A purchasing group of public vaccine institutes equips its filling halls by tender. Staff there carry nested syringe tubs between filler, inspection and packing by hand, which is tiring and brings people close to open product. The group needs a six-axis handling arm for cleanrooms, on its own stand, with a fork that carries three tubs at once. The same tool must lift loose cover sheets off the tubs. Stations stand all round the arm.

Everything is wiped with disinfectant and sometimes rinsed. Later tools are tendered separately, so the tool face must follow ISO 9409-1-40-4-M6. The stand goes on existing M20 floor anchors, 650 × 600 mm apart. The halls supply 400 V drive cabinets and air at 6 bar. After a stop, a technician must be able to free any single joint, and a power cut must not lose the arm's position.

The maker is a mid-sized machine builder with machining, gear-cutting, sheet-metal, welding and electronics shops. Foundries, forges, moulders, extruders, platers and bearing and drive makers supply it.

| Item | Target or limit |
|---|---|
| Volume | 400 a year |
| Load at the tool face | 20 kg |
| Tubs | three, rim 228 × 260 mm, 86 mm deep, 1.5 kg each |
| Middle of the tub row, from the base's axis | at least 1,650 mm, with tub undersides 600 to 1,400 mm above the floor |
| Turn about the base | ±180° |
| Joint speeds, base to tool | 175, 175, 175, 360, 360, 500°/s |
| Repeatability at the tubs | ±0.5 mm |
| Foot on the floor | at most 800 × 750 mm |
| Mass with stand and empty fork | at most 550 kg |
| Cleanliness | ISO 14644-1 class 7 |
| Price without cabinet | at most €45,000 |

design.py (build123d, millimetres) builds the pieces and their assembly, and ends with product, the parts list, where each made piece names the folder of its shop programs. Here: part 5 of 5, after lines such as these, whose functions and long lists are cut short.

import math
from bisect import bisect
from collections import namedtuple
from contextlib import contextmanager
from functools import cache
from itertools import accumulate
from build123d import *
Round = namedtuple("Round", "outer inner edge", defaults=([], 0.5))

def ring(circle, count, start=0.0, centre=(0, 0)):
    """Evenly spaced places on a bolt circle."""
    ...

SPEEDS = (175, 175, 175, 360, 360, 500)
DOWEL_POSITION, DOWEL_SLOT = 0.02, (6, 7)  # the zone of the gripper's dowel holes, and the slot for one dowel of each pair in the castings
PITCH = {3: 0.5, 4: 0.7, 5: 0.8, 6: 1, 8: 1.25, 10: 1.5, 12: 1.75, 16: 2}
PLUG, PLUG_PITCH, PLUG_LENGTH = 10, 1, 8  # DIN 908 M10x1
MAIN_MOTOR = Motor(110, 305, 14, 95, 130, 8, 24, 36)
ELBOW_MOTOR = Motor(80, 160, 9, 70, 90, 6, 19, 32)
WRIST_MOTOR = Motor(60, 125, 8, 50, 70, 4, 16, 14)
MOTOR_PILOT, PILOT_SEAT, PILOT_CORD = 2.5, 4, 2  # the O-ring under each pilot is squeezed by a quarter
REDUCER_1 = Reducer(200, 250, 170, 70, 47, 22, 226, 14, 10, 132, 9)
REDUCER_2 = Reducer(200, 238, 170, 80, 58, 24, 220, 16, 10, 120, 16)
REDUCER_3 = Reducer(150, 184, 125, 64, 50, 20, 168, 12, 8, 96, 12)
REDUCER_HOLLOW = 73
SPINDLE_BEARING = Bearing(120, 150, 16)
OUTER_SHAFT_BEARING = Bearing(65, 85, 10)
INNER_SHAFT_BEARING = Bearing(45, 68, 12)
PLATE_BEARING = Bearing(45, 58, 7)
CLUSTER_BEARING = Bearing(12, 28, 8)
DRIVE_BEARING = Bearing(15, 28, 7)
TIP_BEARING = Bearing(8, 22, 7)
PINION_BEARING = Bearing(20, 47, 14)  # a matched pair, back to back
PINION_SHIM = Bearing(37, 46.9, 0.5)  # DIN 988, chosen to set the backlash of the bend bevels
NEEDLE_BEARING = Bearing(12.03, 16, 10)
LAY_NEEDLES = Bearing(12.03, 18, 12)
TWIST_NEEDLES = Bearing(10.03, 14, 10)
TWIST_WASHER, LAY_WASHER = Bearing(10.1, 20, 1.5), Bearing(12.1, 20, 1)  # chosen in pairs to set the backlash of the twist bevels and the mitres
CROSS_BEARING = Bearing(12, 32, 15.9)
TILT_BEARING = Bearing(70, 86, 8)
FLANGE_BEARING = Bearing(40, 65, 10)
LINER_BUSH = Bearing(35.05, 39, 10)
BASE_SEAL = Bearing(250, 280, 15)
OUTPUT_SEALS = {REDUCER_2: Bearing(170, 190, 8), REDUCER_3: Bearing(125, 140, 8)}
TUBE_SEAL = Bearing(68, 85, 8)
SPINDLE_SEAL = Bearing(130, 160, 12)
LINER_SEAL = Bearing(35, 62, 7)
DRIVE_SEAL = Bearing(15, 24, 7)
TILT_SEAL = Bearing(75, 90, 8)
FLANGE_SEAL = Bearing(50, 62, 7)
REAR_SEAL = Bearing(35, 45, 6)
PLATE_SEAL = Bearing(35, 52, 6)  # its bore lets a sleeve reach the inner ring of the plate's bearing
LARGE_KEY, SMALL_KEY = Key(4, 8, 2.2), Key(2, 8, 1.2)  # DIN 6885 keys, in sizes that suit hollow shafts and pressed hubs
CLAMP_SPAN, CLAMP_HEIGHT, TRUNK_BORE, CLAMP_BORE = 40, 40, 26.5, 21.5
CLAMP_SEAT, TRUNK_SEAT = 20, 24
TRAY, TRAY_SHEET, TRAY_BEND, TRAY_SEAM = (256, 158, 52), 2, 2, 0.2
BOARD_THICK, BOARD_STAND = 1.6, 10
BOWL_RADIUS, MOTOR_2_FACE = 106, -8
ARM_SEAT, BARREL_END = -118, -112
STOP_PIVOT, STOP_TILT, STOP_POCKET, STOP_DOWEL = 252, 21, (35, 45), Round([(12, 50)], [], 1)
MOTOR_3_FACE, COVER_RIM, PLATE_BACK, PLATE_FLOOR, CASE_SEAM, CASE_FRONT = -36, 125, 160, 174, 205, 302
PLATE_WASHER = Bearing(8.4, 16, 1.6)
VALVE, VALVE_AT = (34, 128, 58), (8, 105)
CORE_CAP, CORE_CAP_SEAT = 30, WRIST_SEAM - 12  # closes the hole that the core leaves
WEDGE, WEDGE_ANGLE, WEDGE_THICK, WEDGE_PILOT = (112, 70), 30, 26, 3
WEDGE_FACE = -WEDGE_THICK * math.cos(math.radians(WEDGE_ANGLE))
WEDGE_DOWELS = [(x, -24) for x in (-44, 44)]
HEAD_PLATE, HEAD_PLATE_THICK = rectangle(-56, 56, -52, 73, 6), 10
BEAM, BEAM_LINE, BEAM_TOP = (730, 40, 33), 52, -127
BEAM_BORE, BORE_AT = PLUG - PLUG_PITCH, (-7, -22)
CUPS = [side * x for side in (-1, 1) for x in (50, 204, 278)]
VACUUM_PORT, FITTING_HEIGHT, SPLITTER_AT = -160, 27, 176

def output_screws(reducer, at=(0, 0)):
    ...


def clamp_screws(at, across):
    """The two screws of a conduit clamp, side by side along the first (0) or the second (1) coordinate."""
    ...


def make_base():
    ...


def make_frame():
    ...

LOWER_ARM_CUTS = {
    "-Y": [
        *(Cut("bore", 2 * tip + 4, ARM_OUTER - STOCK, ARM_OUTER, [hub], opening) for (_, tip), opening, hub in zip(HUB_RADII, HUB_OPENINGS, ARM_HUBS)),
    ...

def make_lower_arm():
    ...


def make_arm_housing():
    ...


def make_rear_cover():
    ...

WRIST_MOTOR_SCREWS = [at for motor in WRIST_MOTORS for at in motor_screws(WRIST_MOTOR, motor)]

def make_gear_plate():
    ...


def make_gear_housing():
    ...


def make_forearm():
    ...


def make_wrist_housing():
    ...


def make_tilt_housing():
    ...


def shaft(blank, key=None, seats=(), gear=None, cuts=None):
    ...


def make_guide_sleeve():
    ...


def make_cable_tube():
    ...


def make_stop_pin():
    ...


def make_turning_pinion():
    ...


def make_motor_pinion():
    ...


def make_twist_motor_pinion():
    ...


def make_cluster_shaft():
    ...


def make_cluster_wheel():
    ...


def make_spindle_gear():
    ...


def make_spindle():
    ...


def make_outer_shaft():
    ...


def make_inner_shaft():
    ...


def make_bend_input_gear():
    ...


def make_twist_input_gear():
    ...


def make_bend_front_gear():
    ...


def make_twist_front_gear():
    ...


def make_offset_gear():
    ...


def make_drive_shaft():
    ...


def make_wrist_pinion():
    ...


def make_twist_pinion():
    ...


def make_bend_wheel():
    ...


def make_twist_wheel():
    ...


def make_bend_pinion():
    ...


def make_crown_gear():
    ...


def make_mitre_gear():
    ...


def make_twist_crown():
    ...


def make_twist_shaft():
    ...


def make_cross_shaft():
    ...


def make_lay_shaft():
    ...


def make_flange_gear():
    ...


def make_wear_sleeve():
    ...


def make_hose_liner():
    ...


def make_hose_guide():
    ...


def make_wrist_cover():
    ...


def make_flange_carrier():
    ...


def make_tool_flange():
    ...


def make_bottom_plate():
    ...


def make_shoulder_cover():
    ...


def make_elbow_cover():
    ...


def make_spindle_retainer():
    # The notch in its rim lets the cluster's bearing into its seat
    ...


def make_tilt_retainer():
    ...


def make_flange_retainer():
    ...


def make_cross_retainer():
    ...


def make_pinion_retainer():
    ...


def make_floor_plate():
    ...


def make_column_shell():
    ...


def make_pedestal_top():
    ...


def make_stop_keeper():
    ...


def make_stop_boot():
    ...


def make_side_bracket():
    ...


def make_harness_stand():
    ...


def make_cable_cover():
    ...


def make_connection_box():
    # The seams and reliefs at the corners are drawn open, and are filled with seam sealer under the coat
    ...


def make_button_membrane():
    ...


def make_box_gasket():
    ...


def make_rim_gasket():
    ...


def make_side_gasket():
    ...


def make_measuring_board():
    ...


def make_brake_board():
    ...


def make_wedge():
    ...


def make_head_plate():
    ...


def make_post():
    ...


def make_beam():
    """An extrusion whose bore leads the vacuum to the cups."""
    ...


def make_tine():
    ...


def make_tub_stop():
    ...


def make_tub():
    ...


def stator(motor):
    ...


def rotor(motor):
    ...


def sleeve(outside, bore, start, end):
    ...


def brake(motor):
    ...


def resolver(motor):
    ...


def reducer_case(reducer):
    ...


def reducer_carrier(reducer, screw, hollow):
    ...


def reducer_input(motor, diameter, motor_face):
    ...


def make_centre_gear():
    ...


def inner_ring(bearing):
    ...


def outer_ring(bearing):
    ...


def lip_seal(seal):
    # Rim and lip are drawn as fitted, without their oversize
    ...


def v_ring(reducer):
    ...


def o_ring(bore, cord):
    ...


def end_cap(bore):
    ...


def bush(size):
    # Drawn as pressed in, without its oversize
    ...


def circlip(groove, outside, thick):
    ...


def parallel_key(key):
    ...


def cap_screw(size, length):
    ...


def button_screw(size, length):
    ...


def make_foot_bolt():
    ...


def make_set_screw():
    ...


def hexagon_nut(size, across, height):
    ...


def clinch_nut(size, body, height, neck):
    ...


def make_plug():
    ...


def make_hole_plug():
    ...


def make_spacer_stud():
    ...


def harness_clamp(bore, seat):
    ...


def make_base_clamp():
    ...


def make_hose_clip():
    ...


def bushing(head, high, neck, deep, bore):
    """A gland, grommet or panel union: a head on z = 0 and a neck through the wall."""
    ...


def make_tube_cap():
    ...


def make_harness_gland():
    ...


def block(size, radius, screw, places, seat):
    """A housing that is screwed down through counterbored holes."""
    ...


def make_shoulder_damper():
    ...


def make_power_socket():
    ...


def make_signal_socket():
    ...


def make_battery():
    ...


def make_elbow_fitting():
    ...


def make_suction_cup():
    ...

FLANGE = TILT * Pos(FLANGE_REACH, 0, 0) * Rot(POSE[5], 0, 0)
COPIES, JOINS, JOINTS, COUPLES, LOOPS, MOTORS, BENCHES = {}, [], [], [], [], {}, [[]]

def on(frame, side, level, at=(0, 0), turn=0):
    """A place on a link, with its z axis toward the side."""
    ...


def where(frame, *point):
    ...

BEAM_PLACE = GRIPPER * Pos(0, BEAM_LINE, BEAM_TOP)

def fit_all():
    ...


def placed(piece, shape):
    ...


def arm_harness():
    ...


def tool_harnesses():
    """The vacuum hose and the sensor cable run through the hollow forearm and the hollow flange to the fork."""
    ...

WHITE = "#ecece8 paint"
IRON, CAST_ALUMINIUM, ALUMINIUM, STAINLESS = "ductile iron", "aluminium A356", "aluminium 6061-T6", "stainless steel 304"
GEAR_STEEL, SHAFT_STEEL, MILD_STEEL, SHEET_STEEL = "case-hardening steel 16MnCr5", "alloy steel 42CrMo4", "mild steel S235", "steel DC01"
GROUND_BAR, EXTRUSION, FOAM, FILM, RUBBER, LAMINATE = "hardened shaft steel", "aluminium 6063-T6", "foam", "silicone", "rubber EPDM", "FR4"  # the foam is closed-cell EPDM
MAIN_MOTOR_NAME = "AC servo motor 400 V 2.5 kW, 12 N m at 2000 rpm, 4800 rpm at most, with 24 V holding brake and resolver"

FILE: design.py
ELBOW_MOTOR_NAME = "AC servo motor 400 V 1.1 kW, 3.5 N m at 3000 rpm, 5000 rpm at most, with 24 V holding brake and resolver"
WRIST_MOTOR_NAME = "AC servo motor 400 V 0.45 kW, 1.4 N m at 3000 rpm, 4500 rpm at most, with 24 V holding brake and resolver"
REDUCER_1_NAME = "hollow cycloidal reducer 1200 N m, 36.75 to 1, with main bearings and centre gear"
REDUCER_2_NAME = "cycloidal reducer 1600 N m, 156 to 1, with main bearings"
REDUCER_3_NAME = "cycloidal reducer 600 N m, 161 to 1, with main bearings"

TORQUES = ((1200, 3000), (1490, 3600), (450, 1250), (70, 150), (62, 100), (25, 45))  # rated and peak, N m
# The tubs are lifted, swung to the left and lowered level; then swung to the right, turned level by the wrist, and brought back
CYCLE = [((0, -14, -4, 0, 14, 0), 1), ((70, -30, -22, 39, 55, 8), 1.5), ((70, -2, -34, 39, 49, 8), 1), ((70, -30, -22, 39, 55, 8), 0.8), ((-115, -22, -8, -30, 37, 50), 2.2), ((0, 0, 0, 0, 0, 0), 1.6)]


def made(folder, material, finish):
    return {"folder": folder, "material": material, "finish": finish}


def bought(name, finish, material, **more):
    return {"bought": name, "finish": finish, "material": material} | more


def threads(size, places, start, end, male=False, pitch=None):
    return [{"male": male, "d": size, "pitch": pitch or PITCH[size], "from": [*at, start], "to": [*at, end]} for at in places]


def dowel_holes(side, level, places, frame=Pos()):
    return [{"at": where(on(frame, side, level, at), 0, 0, -4), "size": "H7", "position": DOWEL_POSITION} for at in places]


if __name__ == "__main__":
    fit_all()
    assembly = Compound(children=[
        *placed("Floor plate", make_floor_plate()),  # Floor plate
        *placed("Column shell", make_column_shell()),  # Column shell
        *placed("Pedestal top", make_pedestal_top()),  # Pedestal top
        *placed("Guide sleeve", make_guide_sleeve()),  # Guide sleeve
        *placed("Stop keeper", make_stop_keeper()),  # Stop keeper
        *placed("Tine", make_tine()),  # Tine
        *placed("Tub stop", make_tub_stop()),  # Tub stop
        *placed("Base", make_base()),  # Base
        *placed("Frame", make_frame()),  # Frame
        *placed("Lower arm", make_lower_arm()),  # Lower arm
        *placed("Tilt housing", make_tilt_housing()),  # Tilt housing
        *placed("Arm housing", make_arm_housing()),  # Arm housing
        *placed("Rear cover", make_rear_cover()),  # Rear cover
        *placed("Gear plate", make_gear_plate()),  # Gear plate
        *placed("Gear housing", make_gear_housing()),  # Gear housing
        *placed("Forearm", make_forearm()),  # Forearm
        *placed("Wrist housing", make_wrist_housing()),  # Wrist housing
        *placed("Turning pinion", make_turning_pinion()),  # Turning pinion
        *placed("Motor pinion", make_motor_pinion()),  # Motor pinion
        *placed("Twist motor pinion", make_twist_motor_pinion()),  # Twist motor pinion
        *placed("Cluster shaft", make_cluster_shaft()),  # Cluster shaft
        *placed("Cluster wheel", make_cluster_wheel()),  # Cluster wheel
        *placed("Spindle gear", make_spindle_gear()),  # Spindle gear
        *placed("Bend input gear", make_bend_input_gear()),  # Bend input gear
        *placed("Twist input gear", make_twist_input_gear()),  # Twist input gear
        *placed("Bend front gear", make_bend_front_gear()),  # Bend front gear
        *placed("Twist front gear", make_twist_front_gear()),  # Twist front gear
        *placed("Offset gear", make_offset_gear()),  # Offset gear
        *placed("Wrist pinion", make_wrist_pinion()),  # Wrist pinion
        *placed("Twist pinion", make_twist_pinion()),  # Twist pinion
        *placed("Bend wheel", make_bend_wheel()),  # Bend wheel
        *placed("Twist wheel", make_twist_wheel()),  # Twist wheel
        *placed("Bend pinion", make_bend_pinion()),  # Bend pinion
        *placed("Crown gear", make_crown_gear()),  # Crown gear
        *placed("Twist crown", make_twist_crown()),  # Twist crown
        *placed("Mitre gear", make_mitre_gear()),  # Mitre gear
        *placed("Lay shaft", make_lay_shaft()),  # Lay shaft
        *placed("Flange gear", make_flange_gear()),  # Flange gear
        *placed("Wear sleeve", make_wear_sleeve()),  # Wear sleeve
        *placed("Spindle", make_spindle()),  # Spindle
        *placed("Outer shaft", make_outer_shaft()),  # Outer shaft
        *placed("Inner shaft", make_inner_shaft()),  # Inner shaft
        *placed("Twist shaft", make_twist_shaft()),  # Twist shaft
        *placed("Cross shaft", make_cross_shaft()),  # Cross shaft
        *placed("Tool flange", make_tool_flange()),  # Tool flange
        *placed("Stop pin", make_stop_pin()),  # Stop pin
        *placed("Drive shaft", make_drive_shaft()),  # Drive shaft
        *placed("Wrist cover", make_wrist_cover()),  # Wrist cover
        *placed("Flange carrier", make_flange_carrier()),  # Flange carrier
        *placed("Wedge", make_wedge()),  # Wedge
        *placed("Head plate", make_head_plate()),  # Head plate
        *placed("Post", make_post()),  # Post
        *placed("Beam", make_beam()),  # Beam
        *placed("Cable tube", make_cable_tube()),  # Cable tube
        *placed("Hose liner", make_hose_liner()),  # Hose liner
        *placed("Hose guide", make_hose_guide()),  # Hose guide
        *placed("Button membrane", make_button_membrane()),  # Button membrane
        *placed("Bottom plate", make_bottom_plate()),  # Bottom plate
        *placed("Shoulder cover", make_shoulder_cover()),  # Shoulder cover
        *placed("Elbow cover", make_elbow_cover()),  # Elbow cover
        *placed("Cable cover", make_cable_cover()),  # Cable cover
        *placed("Harness stand", make_harness_stand()),  # Harness stand
        *placed("Side bracket", make_side_bracket()),  # Side bracket
        *placed("Connection box", make_connection_box()),  # Connection box
        *placed("Spindle retainer", make_spindle_retainer()),  # Spindle retainer
        *placed("Tilt retainer", make_tilt_retainer()),  # Tilt retainer
        *placed("Flange retainer", make_flange_retainer()),  # Flange retainer
        *placed("Cross retainer", make_cross_retainer()),  # Cross retainer
        *placed("Pinion retainer", make_pinion_retainer()),  # Pinion retainer
        *placed("Box gasket", make_box_gasket()),  # Box gasket
        *placed("Rim gasket", make_rim_gasket()),  # Rim gasket
        *placed("Side gasket", make_side_gasket()),  # Side gasket
        *placed("Stop boot", make_stop_boot()),  # Stop boot
        *placed("Measuring board", make_measuring_board()),  # Measuring board
        *placed("Brake board", make_brake_board()),  # Brake board
        *placed("Main motor stator", stator(MAIN_MOTOR)),  # Main motor stator
        *placed("Main motor rotor", rotor(MAIN_MOTOR)),  # Main motor rotor
        *placed("Main motor brake", brake(MAIN_MOTOR)),  # Main motor brake
        *placed("Main motor resolver", resolver(MAIN_MOTOR)),  # Main motor resolver
        *placed("Elbow motor stator", stator(ELBOW_MOTOR)),  # Elbow motor stator
        *placed("Elbow motor rotor", rotor(ELBOW_MOTOR)),  # Elbow motor rotor
        *placed("Elbow motor brake", brake(ELBOW_MOTOR)),  # Elbow motor brake
        *placed("Elbow motor resolver", resolver(ELBOW_MOTOR)),  # Elbow motor resolver
        *placed("Wrist motor stator", stator(WRIST_MOTOR)),  # Wrist motor stator
        *placed("Wrist motor rotor", rotor(WRIST_MOTOR)),  # Wrist motor rotor
        *placed("Wrist motor brake", brake(WRIST_MOTOR)),  # Wrist motor brake
        *placed("Wrist motor resolver", resolver(WRIST_MOTOR)),  # Wrist motor resolver
        *placed("Base reducer case", reducer_case(REDUCER_1)),  # Base reducer case
        *placed("Base reducer carrier", reducer_carrier(REDUCER_1, 12, [(REDUCER_HOLLOW, 49.9), (102.2, 8.2), (96.2, 11.9)])),  # Base reducer carrier
        *placed("Base reducer input", make_centre_gear()),  # Base reducer input
        *placed("Shoulder reducer case", reducer_case(REDUCER_2)),  # Shoulder reducer case
        *placed("Shoulder reducer carrier", reducer_carrier(REDUCER_2, 10, [(30, 19.9), (40.2, 60.1)])),  # Shoulder reducer carrier
        *placed("Shoulder reducer input", reducer_input(MAIN_MOTOR, 40, MOTOR_2_FACE - ARM_SEAT)),  # Shoulder reducer input
        *placed("Elbow reducer case", reducer_case(REDUCER_3)),  # Elbow reducer case
        *placed("Elbow reducer carrier", reducer_carrier(REDUCER_3, 10, [(24, 19.9), (32.2, 44.1)])),  # Elbow reducer carrier
        *placed("Elbow reducer input", reducer_input(ELBOW_MOTOR, 32, MOTOR_3_FACE - ARM_SEAT)),  # Elbow reducer input
        *placed("Spindle bearing inner ring", inner_ring(SPINDLE_BEARING)),  # Spindle bearing inner ring
        *placed("Spindle bearing outer ring", outer_ring(SPINDLE_BEARING)),  # Spindle bearing outer ring
        *placed("Outer shaft bearing inner ring", inner_ring(OUTER_SHAFT_BEARING)),  # Outer shaft bearing inner ring
        *placed("Outer shaft bearing outer ring", outer_ring(OUTER_SHAFT_BEARING)),  # Outer shaft bearing outer ring
        *placed("Inner shaft bearing inner ring", inner_ring(INNER_SHAFT_BEARING)),  # Inner shaft bearing inner ring
        *placed("Inner shaft bearing outer ring", outer_ring(INNER_SHAFT_BEARING)),  # Inner shaft bearing outer ring
        *placed("Plate bearing inner ring", inner_ring(PLATE_BEARING)),  # Plate bearing inner ring
        *placed("Plate bearing outer ring", outer_ring(PLATE_BEARING)),  # Plate bearing outer ring
        *placed("Cluster bearing inner ring", inner_ring(CLUSTER_BEARING)),  # Cluster bearing inner ring
        *placed("Cluster bearing outer ring", outer_ring(CLUSTER_BEARING)),  # Cluster bearing outer ring
        *placed("Drive bearing inner ring", inner_ring(DRIVE_BEARING)),  # Drive bearing inner ring
        *placed("Drive bearing outer ring", outer_ring(DRIVE_BEARING)),  # Drive bearing outer ring
        *placed("Tip bearing inner ring", inner_ring(TIP_BEARING)),  # Tip bearing inner ring
        *placed("Tip bearing outer ring", outer_ring(TIP_BEARING)),  # Tip bearing outer ring
        *placed("Pinion bearing inner ring", inner_ring(PINION_BEARING)),  # Pinion bearing inner ring
        *placed("Pinion bearing outer ring", outer_ring(PINION_BEARING)),  # Pinion bearing outer ring
        *placed("Cross bearing inner ring", inner_ring(CROSS_BEARING)),  # Cross bearing inner ring
        *placed("Cross bearing outer ring", outer_ring(CROSS_BEARING)),  # Cross bearing outer ring
        *placed("Tilt bearing inner ring", inner_ring(TILT_BEARING)),  # Tilt bearing inner ring
        *placed("Tilt bearing outer ring", outer_ring(TILT_BEARING)),  # Tilt bearing outer ring
        *placed("Flange bearing inner ring", inner_ring(FLANGE_BEARING)),  # Flange bearing inner ring
        *placed("Flange bearing outer ring", outer_ring(FLANGE_BEARING)),  # Flange bearing outer ring
        *placed("Needle bearing", bush(NEEDLE_BEARING)),  # Needle bearing
        *placed("Lay needle bearing", bush(LAY_NEEDLES)),  # Lay needle bearing
        *placed("Twist needle bearing", bush(TWIST_NEEDLES)),  # Twist needle bearing
        *placed("Lay thrust washer", bush(LAY_WASHER)),  # Lay thrust washer
        *placed("Twist thrust washer", bush(TWIST_WASHER)),  # Twist thrust washer
        *placed("Pinion shim", bush(PINION_SHIM)),  # Pinion shim
        *placed("Liner bush", bush(LINER_BUSH)),  # Liner bush
        *placed("Base seal", lip_seal(BASE_SEAL)),  # Base seal
        *placed("Shoulder seal", lip_seal(OUTPUT_SEALS[REDUCER_2])),  # Shoulder seal
        *placed("Elbow seal", lip_seal(OUTPUT_SEALS[REDUCER_3])),  # Elbow seal
        *placed("Tube seal", lip_seal(TUBE_SEAL)),  # Tube seal
        *placed("Spindle seal", lip_seal(SPINDLE_SEAL)),  # Spindle seal
        *placed("Liner seal", lip_seal(LINER_SEAL)),  # Liner seal
        *placed("Drive seal", lip_seal(DRIVE_SEAL)),  # Drive seal
        *placed("Tilt seal", lip_seal(TILT_SEAL)),  # Tilt seal
        *placed("Flange seal", lip_seal(FLANGE_SEAL)),  # Flange seal
        *placed("Rear seal", lip_seal(REAR_SEAL)),  # Rear seal
        *placed("Plate seal", lip_seal(PLATE_SEAL)),  # Plate seal
        *placed("Shoulder V-ring", v_ring(REDUCER_2)),  # Shoulder V-ring
        *placed("Elbow V-ring", v_ring(REDUCER_3)),  # Elbow V-ring
        *placed("Main O-ring", o_ring(195, 3)),  # Main O-ring
        *placed("Elbow O-ring", o_ring(145, 3)),  # Elbow O-ring
        *placed("Tube O-ring", o_ring(64, 2.5)),  # Tube O-ring
        *placed("Cover O-ring", o_ring(98, 2.5)),  # Cover O-ring
        *placed("Main motor O-ring", o_ring(MAIN_MOTOR.spigot - 2 * PILOT_CORD, PILOT_CORD)),  # Main motor O-ring
        *placed("Elbow motor O-ring", o_ring(ELBOW_MOTOR.spigot - 2 * PILOT_CORD, PILOT_CORD)),  # Elbow motor O-ring
        *placed("Wrist motor O-ring", o_ring(WRIST_MOTOR.spigot - 2 * PILOT_CORD, PILOT_CORD)),  # Wrist motor O-ring
        *placed("Shoulder end cap", end_cap(30)),  # Shoulder end cap
        *placed("Elbow end cap", end_cap(24)),  # Elbow end cap
        *placed("Forearm end cap", end_cap(CORE_CAP)),  # Forearm end cap
        *placed("Hole plug", make_hole_plug()),  # Hole plug
        *placed("Plate washer", bush(PLATE_WASHER)),  # Plate washer
        *placed("Large circlip", circlip(57, 68, 2)),  # Large circlip
        *placed("Small circlip", circlip(33, 40.5, 1.5)),  # Small circlip
        *placed("Large key", parallel_key(LARGE_KEY)),  # Large key
        *placed("Small key", parallel_key(SMALL_KEY)),  # Small key
        *placed("Button screw M3x8", button_screw(3, 8)),  # Button screw M3x8
        *placed("Button screw M4x8", button_screw(4, 8)),  # Button screw M4x8
        *placed("Button screw M4x10", button_screw(4, 10)),  # Button screw M4x10
        *placed("Button screw M5x10", button_screw(5, 10)),  # Button screw M5x10
        *placed("Cap screw M4x12", cap_screw(4, 12)),  # Cap screw M4x12
        *placed("Cap screw M4x16", cap_screw(4, 16)),  # Cap screw M4x16
        *placed("Cap screw M4x25", cap_screw(4, 25)),  # Cap screw M4x25
        *placed("Cap screw M5x12", cap_screw(5, 12)),  # Cap screw M5x12
        *placed("Cap screw M5x16", cap_screw(5, 16)),  # Cap screw M5x16
        *placed("Cap screw M5x20", cap_screw(5, 20)),  # Cap screw M5x20
        *placed("Cap screw M6x12", cap_screw(6, 12)),  # Cap screw M6x12
        *placed("Cap screw M6x16", cap_screw(6, 16)),  # Cap screw M6x16
        *placed("Cap screw M6x18", cap_screw(6, 18)),  # Cap screw M6x18
        *placed("Cap screw M6x20", cap_screw(6, 20)),  # Cap screw M6x20
        *placed("Cap screw M6x25", cap_screw(6, 25)),  # Cap screw M6x25
        *placed("Cap screw M6x30", cap_screw(6, 30)),  # Cap screw M6x30
        *placed("Cap screw M8x16", cap_screw(8, 16)),  # Cap screw M8x16
        *placed("Cap screw M8x30", cap_screw(8, 30)),  # Cap screw M8x30
        *placed("Cap screw M8x35", cap_screw(8, 35)),  # Cap screw M8x35
        *placed("Cap screw M8x45", cap_screw(8, 45)),  # Cap screw M8x45
        *placed("Cap screw M10x40", cap_screw(10, 40)),  # Cap screw M10x40
        *placed("Cap screw M12x40", cap_screw(12, 40)),  # Cap screw M12x40
        *placed("Set screw M8x8", make_set_screw()),  # Set screw M8x8
        *placed("Foot bolt", make_foot_bolt()),  # Foot bolt
        *placed("Foot washer", sleeve(30, 17, 0, 3)),  # Foot washer
        *placed("Panel nut", hexagon_nut(16, 24, 8)),  # Panel nut
        *placed("Earth nut", hexagon_nut(4, 7, 3.2)),  # Earth nut
        *placed("Earth stud", shaft(Round([(4, 8)], [], 0))),  # Earth stud
        *placed("Clinch nut M4", clinch_nut(4, 7.9, 2, 5.4)),  # Clinch nut M4
        *placed("Clinch nut M3", clinch_nut(3, 6.3, 1.5, 4.2)),  # Clinch nut M3
        *placed("Earth screw", cap_screw(5, 10)),  # Earth screw
        *placed("Dowel", shaft(Round([(6, 16)], [], 0.6))),  # Dowel
        *placed("Stop dowel", shaft(STOP_DOWEL)),  # Stop dowel
        *placed("Standoff", sleeve(4.2, 3, 0, BOARD_STAND)),  # Standoff
        *placed("Oil plug", make_plug()),  # Oil plug
        *placed("Breather", make_plug()),  # Breather
        *placed("Beam plug", make_plug()),  # Beam plug
        *placed("Blanking plug", make_plug()),  # Blanking plug
        *placed("Spacer stud", make_spacer_stud()),  # Spacer stud
        *placed("Trunk clamp", harness_clamp(TRUNK_BORE, TRUNK_SEAT)),  # Trunk clamp
        *placed("Harness clamp", harness_clamp(CLAMP_BORE, CLAMP_SEAT)),  # Harness clamp
        *placed("Hose clip", make_hose_clip()),  # Hose clip
        *placed("Base clamp", make_base_clamp()),  # Base clamp
        *placed("Harness gland", make_harness_gland()),  # Harness gland
        *placed("Grommet", bushing(24, 6, 19.6, 8, 13.5)),  # Grommet
        *placed("Tube cap", make_tube_cap()),  # Tube cap
        *placed("Shoulder damper", make_shoulder_damper()),  # Shoulder damper
        *placed("Elbow damper", block((48, 54, 12), 6, 8, [(0, 0)], 4)),  # Elbow damper
        *placed("Power socket", make_power_socket()),  # Power socket
        *placed("Signal socket", make_signal_socket()),  # Signal socket
        *placed("User socket", bushing(20, 14, 16, 12, 8)),  # User socket
        *placed("Air union", bushing(20, 12, 16, 18, 6)),  # Air union
        *placed("Battery", make_battery()),  # Battery
        *placed("Vacuum unit", block((*VALVE[1:], VALVE[0]), 9, 4, ring(88, 2), 17)),  # Vacuum unit
        *placed("Tub sensor", block((32, 20, 13), 3, 4, ring(20, 2), 8)),  # Tub sensor
        *placed("Splitter", block((78, 22, 18), 3, 4, ring(66, 2), 8)),  # Splitter
        *placed("Elbow fitting", make_elbow_fitting()),  # Elbow fitting
        *placed("Suction cup", make_suction_cup()),  # Suction cup
        *placed("Tub", make_tub()),  # Tub
    ])

    product = {
        "name": "Six-axis cleanroom handling arm with hollow wrist and tub fork",
        "yearly": 400,
        "pieces": {
            "Floor plate": made("floor_plate", STAINLESS, "stainless steel"),
            "Column shell": made("column_shell", STAINLESS, "stainless steel"),
            "Pedestal top": made("pedestal_top", STAINLESS, "stainless steel"),
            "Guide sleeve": made("guide_sleeve", STAINLESS, "stainless steel"),
            "Stop keeper": made("stop_keeper", STAINLESS, "stainless steel"),
            "Tine": made("tine", STAINLESS, "stainless steel"),
            "Tub stop": made("tub_stop", STAINLESS, "stainless steel"),
            "Base": made("base", IRON, WHITE),
            "Frame": made("frame", IRON, WHITE),
            "Lower arm": made("lower_arm", IRON, WHITE),
            "Tilt housing": made("tilt_housing", IRON, WHITE),
            "Arm housing": made("arm_housing", CAST_ALUMINIUM, WHITE),
            "Rear cover": made("rear_cover", CAST_ALUMINIUM, WHITE),
            "Gear plate": made("gear_plate", CAST_ALUMINIUM, WHITE),
            "Gear housing": made("gear_housing", CAST_ALUMINIUM, WHITE),
            "Forearm": made("forearm", CAST_ALUMINIUM, WHITE),
            "Wrist housing": made("wrist_housing", CAST_ALUMINIUM, WHITE),
            "Turning pinion": made("turning_pinion", GEAR_STEEL, "steel"),
            "Motor pinion": made("motor_pinion", GEAR_STEEL, "steel"),
            "Twist motor pinion": made("twist_motor_pinion", GEAR_STEEL, "steel"),
            "Cluster shaft": made("cluster_shaft", GEAR_STEEL, "steel"),
            "Cluster wheel": made("cluster_wheel", GEAR_STEEL, "steel"),
            "Spindle gear": made("spindle_gear", GEAR_STEEL, "steel"),
            "Bend input gear": made("bend_input_gear", GEAR_STEEL, "steel"),
            "Twist input gear": made("twist_input_gear", GEAR_STEEL, "steel"),
            "Bend front gear": made("bend_front_gear", GEAR_STEEL, "steel"),
            "Twist front gear": made("twist_front_gear", GEAR_STEEL, "steel"),
            "Offset gear": made("offset_gear", GEAR_STEEL, "steel"),
            "Wrist pinion": made("wrist_pinion", GEAR_STEEL, "steel"),
            "Twist pinion": made("twist_pinion", GEAR_STEEL, "steel"),
            "Bend wheel": made("bend_wheel", GEAR_STEEL, "steel"),
            "Twist wheel": made("twist_wheel", GEAR_STEEL, "steel"),
            "Bend pinion": made("bend_pinion", GEAR_STEEL, "steel"),
            "Crown gear": made("crown_gear", GEAR_STEEL, "steel"),
            "Twist crown": made("twist_crown", GEAR_STEEL, "steel"),
            "Mitre gear": made("mitre_gear", GEAR_STEEL, "steel"),
            "Lay shaft": made("lay_shaft", GEAR_STEEL, "steel"),
            "Flange gear": made("flange_gear", GEAR_STEEL, "steel"),
            "Wear sleeve": made("wear_sleeve", SHAFT_STEEL, "steel"),
            "Spindle": made("spindle", SHAFT_STEEL, WHITE),
            "Outer shaft": made("outer_shaft", SHAFT_STEEL, "steel"),
            "Inner shaft": made("inner_shaft", SHAFT_STEEL, "steel"),
            "Twist shaft": made("twist_shaft", GEAR_STEEL, "steel"),
            "Cross shaft": made("cross_shaft", SHAFT_STEEL, "steel"),
            "Tool flange": made("tool_flange", SHAFT_STEEL, "nickel"),
            "Stop pin": made("stop_pin", SHAFT_STEEL, "nickel"),
            "Drive shaft": made("drive_shaft", GROUND_BAR, "steel"),
            "Wrist cover": made("wrist_cover", ALUMINIUM, WHITE),
            "Flange carrier": made("flange_carrier", ALUMINIUM, WHITE),
            "Wedge": made("wedge", ALUMINIUM, "aluminium"),
            "Head plate": made("head_plate", ALUMINIUM, "aluminium"),
            "Post": made("post", ALUMINIUM, "aluminium"),
            "Beam": made("beam", EXTRUSION, "aluminium"),
            "Cable tube": made("cable_tube", ALUMINIUM, "dark grey anodised aluminium"),
            "Hose liner": made("hose_liner", EXTRUSION, "black anodised aluminium"),
            "Hose guide": made("hose_guide", EXTRUSION, "black paint"),
            "Button membrane": made("button_membrane", FILM, "clear"),
            "Bottom plate": made("bottom_plate", SHEET_STEEL, WHITE),
            "Shoulder cover": made("shoulder_cover", SHEET_STEEL, WHITE),
            "Elbow cover": made("elbow_cover", SHEET_STEEL, WHITE),
            "Cable cover": made("cable_cover", SHEET_STEEL, WHITE),
            "Harness stand": made("harness_stand", MILD_STEEL, WHITE),
            "Side bracket": made("side_bracket", MILD_STEEL, "zinc steel"),
            "Connection box": made("connection_box", SHEET_STEEL, "#35353a paint"),
            "Spindle retainer": made("spindle_retainer", MILD_STEEL, "steel"),
            "Tilt retainer": made("tilt_retainer", MILD_STEEL, "steel"),
            "Flange retainer": made("flange_retainer", MILD_STEEL, "steel"),
            "Cross retainer": made("cross_retainer", MILD_STEEL, "steel"),
            "Pinion retainer": made("pinion_retainer", MILD_STEEL, "steel"),
            "Box gasket": made("box_gasket", FOAM, "grey rubber"),
            "Rim gasket": made("rim_gasket", FOAM, "grey rubber"),
            "Side gasket": made("side_gasket", FOAM, "grey rubber"),
            "Stop boot": made("stop_boot", RUBBER, "black rubber"),
            "Measuring board": made("measuring_board", LAMINATE, "green plastic"),
            "Brake board": made("brake_board", LAMINATE, "green plastic"),
            "Main motor stator": bought(MAIN_MOTOR_NAME, WHITE, "steel", grams=6900),
            "Main motor rotor": bought(MAIN_MOTOR_NAME, "steel", "steel", grams=2600),
            "Main motor brake": bought(MAIN_MOTOR_NAME, "blackened steel", "steel", grams=1300),
            "Main motor resolver": bought(MAIN_MOTOR_NAME, "copper", "steel", grams=200),
            "Elbow motor stator": bought(ELBOW_MOTOR_NAME, "black paint", "steel", grams=2200),
            "Elbow motor rotor": bought(ELBOW_MOTOR_NAME, "steel", "steel", grams=900),
            "Elbow motor brake": bought(ELBOW_MOTOR_NAME, "blackened steel", "steel", grams=550),
            "Elbow motor resolver": bought(ELBOW_MOTOR_NAME, "copper", "steel", grams=120),
            "Wrist motor stator": bought(WRIST_MOTOR_NAME, "black paint", "steel", grams=1070),
            "Wrist motor rotor": bought(WRIST_MOTOR_NAME, "steel", "steel", grams=410),
            "Wrist motor brake": bought(WRIST_MOTOR_NAME, "blackened steel", "steel", grams=160),
            "Wrist motor resolver": bought(WRIST_MOTOR_NAME, "copper", "steel", grams=60),
            "Base reducer case": bought(REDUCER_1_NAME, "blackened steel", "steel", grams=6400),
            "Base reducer carrier": bought(REDUCER_1_NAME, "steel", "steel", grams=10400, threads=threads(12, output_screws(REDUCER_1), 0, 22)),
            "Base reducer input": bought(REDUCER_1_NAME, "steel", "steel", grams=2400),
            "Shoulder reducer case": bought(REDUCER_2_NAME, "blackened steel", "steel", grams=5600),
            "Shoulder reducer carrier": bought(REDUCER_2_NAME, "steel", "steel", grams=12600, threads=threads(10, output_screws(REDUCER_2), 0, 22)),
            "Shoulder reducer input": bought(REDUCER_2_NAME, "steel", "steel", grams=700),
            "Elbow reducer case": bought(REDUCER_3_NAME, "blackened steel", "steel", grams=2900),
            "Elbow reducer carrier": bought(REDUCER_3_NAME, "steel", "steel", grams=5600, threads=threads(10, output_screws(REDUCER_3), 0, 22)),
            "Elbow reducer input": bought(REDUCER_3_NAME, "steel", "steel", grams=300),
            "Spindle bearing inner ring": {"bought": "angular contact ball bearing 71824, 120 x 150 x 16", "finish": "steel"},
            "Spindle bearing outer ring": {"bought": "angular contact ball bearing 71824, 120 x 150 x 16", "finish": "steel"},
            "Outer shaft bearing inner ring": {"bought": "ball bearing 61813, 65 x 85 x 10", "finish": "steel"},
            "Outer shaft bearing outer ring": {"bought": "ball bearing 61813, 65 x 85 x 10", "finish": "steel"},
            "Inner shaft bearing inner ring": {"bought": "ball bearing 61909, 45 x 68 x 12", "finish": "steel"},
            "Inner shaft bearing outer ring": {"bought": "ball bearing 61909, 45 x 68 x 12", "finish": "steel"},
            "Plate bearing inner ring": {"bought": "ball bearing 61809, 45 x 58 x 7", "finish": "steel"},
            "Plate bearing outer ring": {"bought": "ball bearing 61809, 45 x 58 x 7", "finish": "steel"},
            "Cluster bearing inner ring": {"bought": "BEARING 6001", "finish": "steel"},
            "Cluster bearing outer ring": {"bought": "BEARING 6001", "finish": "steel"},
            "Drive bearing inner ring": {"bought": "BEARING 6902", "finish": "steel"},
            "Drive bearing outer ring": {"bought": "BEARING 6902", "finish": "steel"},
            "Tip bearing inner ring": {"bought": "BEARING 608", "finish": "steel"},
            "Tip bearing outer ring": {"bought": "BEARING 608", "finish": "steel"},
            "Pinion bearing inner ring": {"bought": "angular contact ball bearing 7204 B, 20 x 47 x 14", "finish": "steel"},
            "Pinion bearing outer ring": {"bought": "angular contact ball bearing 7204 B, 20 x 47 x 14", "finish": "steel"},
            "Cross bearing inner ring": {"bought": "double-row angular contact ball bearing 3201, 12 x 32 x 15.9", "finish": "steel"},
            "Cross bearing outer ring": {"bought": "double-row angular contact ball bearing 3201, 12 x 32 x 15.9", "finish": "steel"},
            "Tilt bearing inner ring": {"bought": "crossed roller bearing RA7008, 70 x 86 x 8", "finish": "steel"},
            "Tilt bearing outer ring": {"bought": "crossed roller bearing RA7008, 70 x 86 x 8", "finish": "steel"},
            "Flange bearing inner ring": {"bought": "crossed roller bearing RB4010, 40 x 65 x 10", "finish": "steel"},
            "Flange bearing outer ring": {"bought": "crossed roller bearing RB4010, 40 x 65 x 10", "finish": "steel"},
            "Needle bearing": bought("drawn cup needle bearing HK1210, 12 x 16 x 10", "steel", "steel"),
            "Lay needle bearing": bought("drawn cup needle bearing HK1212, 12 x 18 x 12", "steel", "steel"),
            "Twist needle bearing": bought("drawn cup needle bearing HK1010, 10 x 14 x 10", "steel", "steel"),
            "Lay thrust washer": bought("bronze thrust washer 12 x 20 x 1", "bronze", "bronze"),
            "Twist thrust washer": bought("bronze thrust washer 10 x 20 x 1.5", "bronze", "bronze"),
            "Pinion shim": bought("shim ring DIN 988 37 x 47 x 0.5", "steel", "steel"),
            "Liner bush": bought("PTFE-lined wrapped bush 35 x 39 x 10", "bronze", "bronze"),
            "Base seal": bought("radial shaft seal 250 x 280 x 15", "black rubber", "rubber NBR"),
            "Shoulder seal": bought("radial shaft seal 170 x 190 x 8", "black rubber", "rubber NBR"),
            "Elbow seal": bought("radial shaft seal 125 x 140 x 8", "black rubber", "rubber NBR"),
            "Tube seal": bought("radial shaft seal 68 x 85 x 8", "black rubber", "rubber NBR"),
            "Spindle seal": bought("radial shaft seal 130 x 160 x 12", "black rubber", "rubber NBR"),
            "Liner seal": bought("radial shaft seal 35 x 62 x 7", "black rubber", "rubber NBR"),
            "Drive seal": bought("radial shaft seal 15 x 24 x 7", "black rubber", "rubber NBR"),
            "Tilt seal": bought("radial shaft seal 75 x 90 x 8", "black rubber", "rubber NBR"),
            "Flange seal": bought("radial shaft seal 50 x 62 x 7", "black rubber", "rubber NBR"),
            "Rear seal": bought("radial shaft seal 35 x 45 x 6", "black rubber", "rubber NBR"),
            "Plate seal": bought("radial shaft seal 35 x 52 x 6", "black rubber", "rubber NBR"),
            "Shoulder V-ring": bought("V-ring seal VL-200", "black rubber", "rubber NBR"),
            "Elbow V-ring": bought("V-ring seal VL-150", "black rubber", "rubber NBR"),
            "Main O-ring": {"bought": "ORING 195x3", "finish": "black rubber"},
            "Elbow O-ring": {"bought": "ORING 145x3", "finish": "black rubber"},
            "Tube O-ring": {"bought": "ORING 64x2.5", "finish": "black rubber"},
            "Cover O-ring": {"bought": "ORING 98x2.5", "finish": "black rubber"},
            "Main motor O-ring": {"bought": "ORING 91x2", "finish": "black rubber"},
            "Elbow motor O-ring": {"bought": "ORING 66x2", "finish": "black rubber"},
            "Wrist motor O-ring": {"bought": "ORING 46x2", "finish": "black rubber"},
            "Shoulder end cap": bought("rubber-covered end cap seal 30 x 7", "black rubber", "rubber NBR"),
            "Elbow end cap": bought("rubber-covered end cap seal 24 x 7", "black rubber", "rubber NBR"),
            "Forearm end cap": bought("rubber-covered end cap seal 30 x 7", "black rubber", "rubber NBR"),
            "Hole plug": bought("rubber push-in plug for hole 8.5", "black rubber", "rubber NBR"),
            "Plate washer": {"bought": "ISO7089 M8", "finish": "steel"},
            "Large circlip": bought("circlip DIN 471 60 x 2", "blackened steel", "spring steel", flexible=True),
            "Small circlip": bought("circlip DIN 471 35 x 1.5", "blackened steel", "spring steel", flexible=True),
            "Large key": bought("parallel key DIN 6885 A 4 x 4 x 8", "steel", "steel"),
            "Small key": bought("parallel key DIN 6885 A 2 x 2 x 8", "steel", "steel"),
            "Button screw M3x8": {"bought": "ISO7380 M3x8", "finish": "stainless steel"},
            "Button screw M4x8": {"bought": "ISO7380 M4x8", "finish": "stainless steel"},
            "Button screw M4x10": {"bought": "ISO7380 M4x10", "finish": "stainless steel"},
            "Button screw M5x10": {"bought": "ISO7380 M5x10", "finish": "stainless steel"},
            "Cap screw M4x12": {"bought": "ISO4762 M4x12", "finish": "zinc steel"},
            "Cap screw M4x16": {"bought": "ISO4762 M4x16", "finish": "zinc steel"},
            "Cap screw M4x25": {"bought": "ISO4762 M4x25", "finish": "zinc steel"},
            "Cap screw M5x12": {"bought": "ISO4762 M5x12", "finish": "zinc steel"},
            "Cap screw M5x16": {"bought": "ISO4762 M5x16", "finish": "zinc steel"},
            "Cap screw M5x20": {"bought": "ISO4762 M5x20", "finish": "zinc steel"},
            "Cap screw M6x12": {"bought": "ISO4762 M6x12", "finish": "zinc steel"},
            "Cap screw M6x16": {"bought": "ISO4762 M6x16", "finish": "zinc steel"},
            "Cap screw M6x18": {"bought": "ISO4762 M6x18", "finish": "zinc steel"},
            "Cap screw M6x20": {"bought": "ISO4762 M6x20", "finish": "zinc steel"},
            "Cap screw M6x25": {"bought": "ISO4762 M6x25", "finish": "zinc steel"},
            "Cap screw M6x30": {"bought": "ISO4762 M6x30", "finish": "zinc steel"},
            "Cap screw M8x16": {"bought": "ISO4762 M8x16", "finish": "zinc steel"},
            "Cap screw M8x30": {"bought": "ISO4762 M8x30", "finish": "zinc steel"},
            "Cap screw M8x35": {"bought": "ISO4762 M8x35", "finish": "zinc steel"},
            "Cap screw M8x45": {"bought": "ISO4762 M8x45", "finish": "zinc steel"},
            "Cap screw M10x40": {"bought": "ISO4762 M10x40", "finish": "zinc steel"},
            "Cap screw M12x40": {"bought": "ISO4762 M12x40", "finish": "zinc steel"},
            "Set screw M8x8": {"bought": "ISO4026 M8x8", "finish": "blackened steel"},
            "Foot bolt": {"bought": "ISO4017 M16x80", "finish": "blackened steel"},
            "Foot washer": {"bought": "ISO7089 M16", "finish": "blackened steel"},
            "Panel nut": {"bought": "ISO4035 M16x1.5", "finish": "stainless steel"},
            "Earth nut": {"bought": "ISO4032 M4", "finish": "zinc steel"},
            "Earth stud": {"bought": "STUD M4x8", "finish": "zinc steel"},
            "Clinch nut M4": {"bought": "CLINCH M4", "finish": "zinc steel"},
            "Clinch nut M3": {"bought": "CLINCH M3", "finish": "zinc steel"},
            "Earth screw": {"bought": "ISO4762 M5x10", "finish": "zinc steel"},
            "Dowel": {"bought": "ISO2338 6x16", "finish": "steel"},
            "Stop dowel": {"bought": "ISO2338 12x50", "finish": "steel"},
            "Standoff": {"bought": "STANDOFF M3x10", "finish": "zinc steel"},
            "Oil plug": bought("magnetic oil plug DIN 908 M10x1 with bonded seal", "zinc steel", "steel", threads=threads(PLUG, [(0, 0)], 0, -PLUG_LENGTH, True, PLUG_PITCH)),
            "Breather": bought("vent plug M10x1 with oil-tight membrane and bonded seal", "zinc steel", "steel", threads=threads(PLUG, [(0, 0)], 0, -PLUG_LENGTH, True, PLUG_PITCH)),
            "Beam plug": bought("screw plug DIN 908 M10x1 with bonded seal", "stainless steel", "steel", threads=threads(PLUG, [(0, 0)], 0, -PLUG_LENGTH, True, PLUG_PITCH)),
            "Blanking plug": bought("blanking plug M10 with sealing collar", "#ecece8 plastic", "PA6", threads=threads(10, [(0, 0)], 0, -PLUG_LENGTH, True)),
            "Spacer stud": bought("hexagon spacer M6 x 52, male and female", "zinc steel", "steel", threads=threads(6, [(0, 0)], 0, -10, True) + threads(6, [(0, 0)], TRAY[2], TRAY[2] - 14)),
            "Trunk clamp": bought("hinged harness clamp 26", "black plastic", "PA6"),
            "Harness clamp": bought("hinged harness clamp 21", "black plastic", "PA6"),
            "Hose clip": bought("hinged cable clip 13", "black plastic", "PA6"),
            "Base clamp": bought("hinged harness clamp 26 with M6 inserts", "black plastic", "PA6", threads=threads(6, clamp_screws((0, 0), 1), 0, 16)),
            "Harness gland": bought("split flanged cable gland 32 for cable 21", "black plastic", "PA6"),
            "Grommet": bought("split cable grommet 19 x 13", "black rubber", "rubber NBR"),
            "Tube cap": bought("split membrane grommet for bore 58, with a brim of 92", "black rubber", "rubber NBR"),
            "Shoulder damper": bought("polyurethane stop buffer 40 x 20 with M8 stud", "#d9b44a plastic", "TPU", threads=threads(8, [(0, 0)], 0, -10, True)),
            "Elbow damper": bought("polyurethane stop pad 48 x 54 x 12 on a steel back", "black rubber", "TPU"),
            "Power socket": bought("heavy-duty bulkhead socket, size 16B, 32 crimp contacts, 500 V 16 A", "grey paint", "aluminium", grams=200),
            "Signal socket": bought("M23 flange socket, 12 contacts", "nickel", "brass", grams=45),
            "User socket": bought("M12 panel socket, 4 contacts, with leads", "nickel", "brass", threads=threads(16, [(0, 0)], 0, -12, True, 1.5)),
            "Air union": bought("push-in bulkhead union for hose 8", "nickel", "brass", threads=threads(16, [(0, 0)], 0, -18, True, 1.5)),
            "Battery": bought("lithium battery pack 3.6 V 2.6 Ah, primary, in a hard case with two M3 inserts, protection diode and fuse", "blue plastic", "ABS", grams=30, threads=threads(3, ring(56, 2), 0, 8)),
            "Vacuum unit": bought("vacuum ejector with solenoid valve 24 V 2 W and IO-Link sensor hub", "black plastic", "PA6", grams=380),
            "Tub sensor": bought("diffuse photoelectric sensor 24 V PNP with lead", "black plastic", "PA6", grams=20),
            "Splitter": bought("sensor splitter box, 3 x M8", "black plastic", "PA6", grams=50),
            "Elbow fitting": bought("long push-in elbow M10x1 for hose 8", "nickel", "brass", threads=threads(PLUG, [(0, 0)], 0, -PLUG_LENGTH, True, PLUG_PITCH)),
            "Suction cup": bought("bellows suction cup 34 with M10x1 nipple", "#55501c rubber", "TPU", grams=16, threads=threads(PLUG, [(0, 0)], 0, -6, True, PLUG_PITCH)),

            "Tub": bought("syringe tub ISO 11040-7", "#f1f1f5 plastic", "PS", prop=True),
        },
        "bodies": {body: [name for name, copy in COPIES.items() if copy.body == body] for body in dict.fromkeys(copy.body for copy in COPIES.values())},
        "joins": JOINS,
        "joints": sorted(JOINTS, key=lambda joint: ("range" not in joint, joint["name"])),
        "couples": COUPLES,
        "followers": [{"joint": "stop pin", "between": ["Stop pin-1", "Base-1"], "pushed": True}],
        "stops": [{"joint": "stop pin", "at": way * STOP_TILT, "between": ["Stop pin-1", "Frame-1"]} for way in (-1, 1)],
        "bends": [["Stop boot-1", "Stop pin-1"]],
        "loops": LOOPS,
        "drives": [
            {"joint": f"axis {number}", "by": list(MOTORS[number][:2]), "rated": rated, "peak": peak, "speed": speed, "brake": True} | ({"with": f"axis {number - 1}"} if number > 4 else {})  # motor 6 turns with axis 4 as well
            for number, ((rated, peak), speed) in enumerate(zip(TORQUES, SPEEDS), 1)
        ],
        "tools": [{"on": "Tool flange-1", "at": where(FLANGE, 0, 0, 0), "payload_kg": 20}],
        "harnesses": arm_harness() + tool_harnesses(),
        "tolerances": {
            "Wedge": {"features": dowel_holes("+X", -WEDGE_FACE, [(x, -y) for x, y in WEDGE_DOWELS], Rot(0, WEDGE_ANGLE, 0))},
            "Head plate": {"features": dowel_holes("+Z", HEAD_PLATE_THICK, WEDGE_DOWELS)},
        },
        "order": BENCHES[0],
        "show": [{"move": {f"axis {number}": angle for number, angle in enumerate(angles, 1)}, "seconds": seconds} for angles, seconds in CYCLE],
        "stands": False,
        "mounted": ["Floor plate-1"],
        "spec": {
            "grams": 499000,  # 284 kg of arm, and by estimate 207 kg of pedestal and 8 kg of gripper
            "mates": [["Tool flange-1", "PCD 40"]],
            "flows": [  # 0.8 bar under the room's pressure
                {"of": "air", "bar": 0.8, "in": where(BEAM_PLACE, x, BORE_AT[0], -BEAM[2] - 8), "out": where(BEAM_PLACE, VACUUM_PORT + 20, BORE_AT[0], FITTING_HEIGHT), "bore": 3}
                for x in (min(CUPS), max(CUPS))
            ],
        },
    }
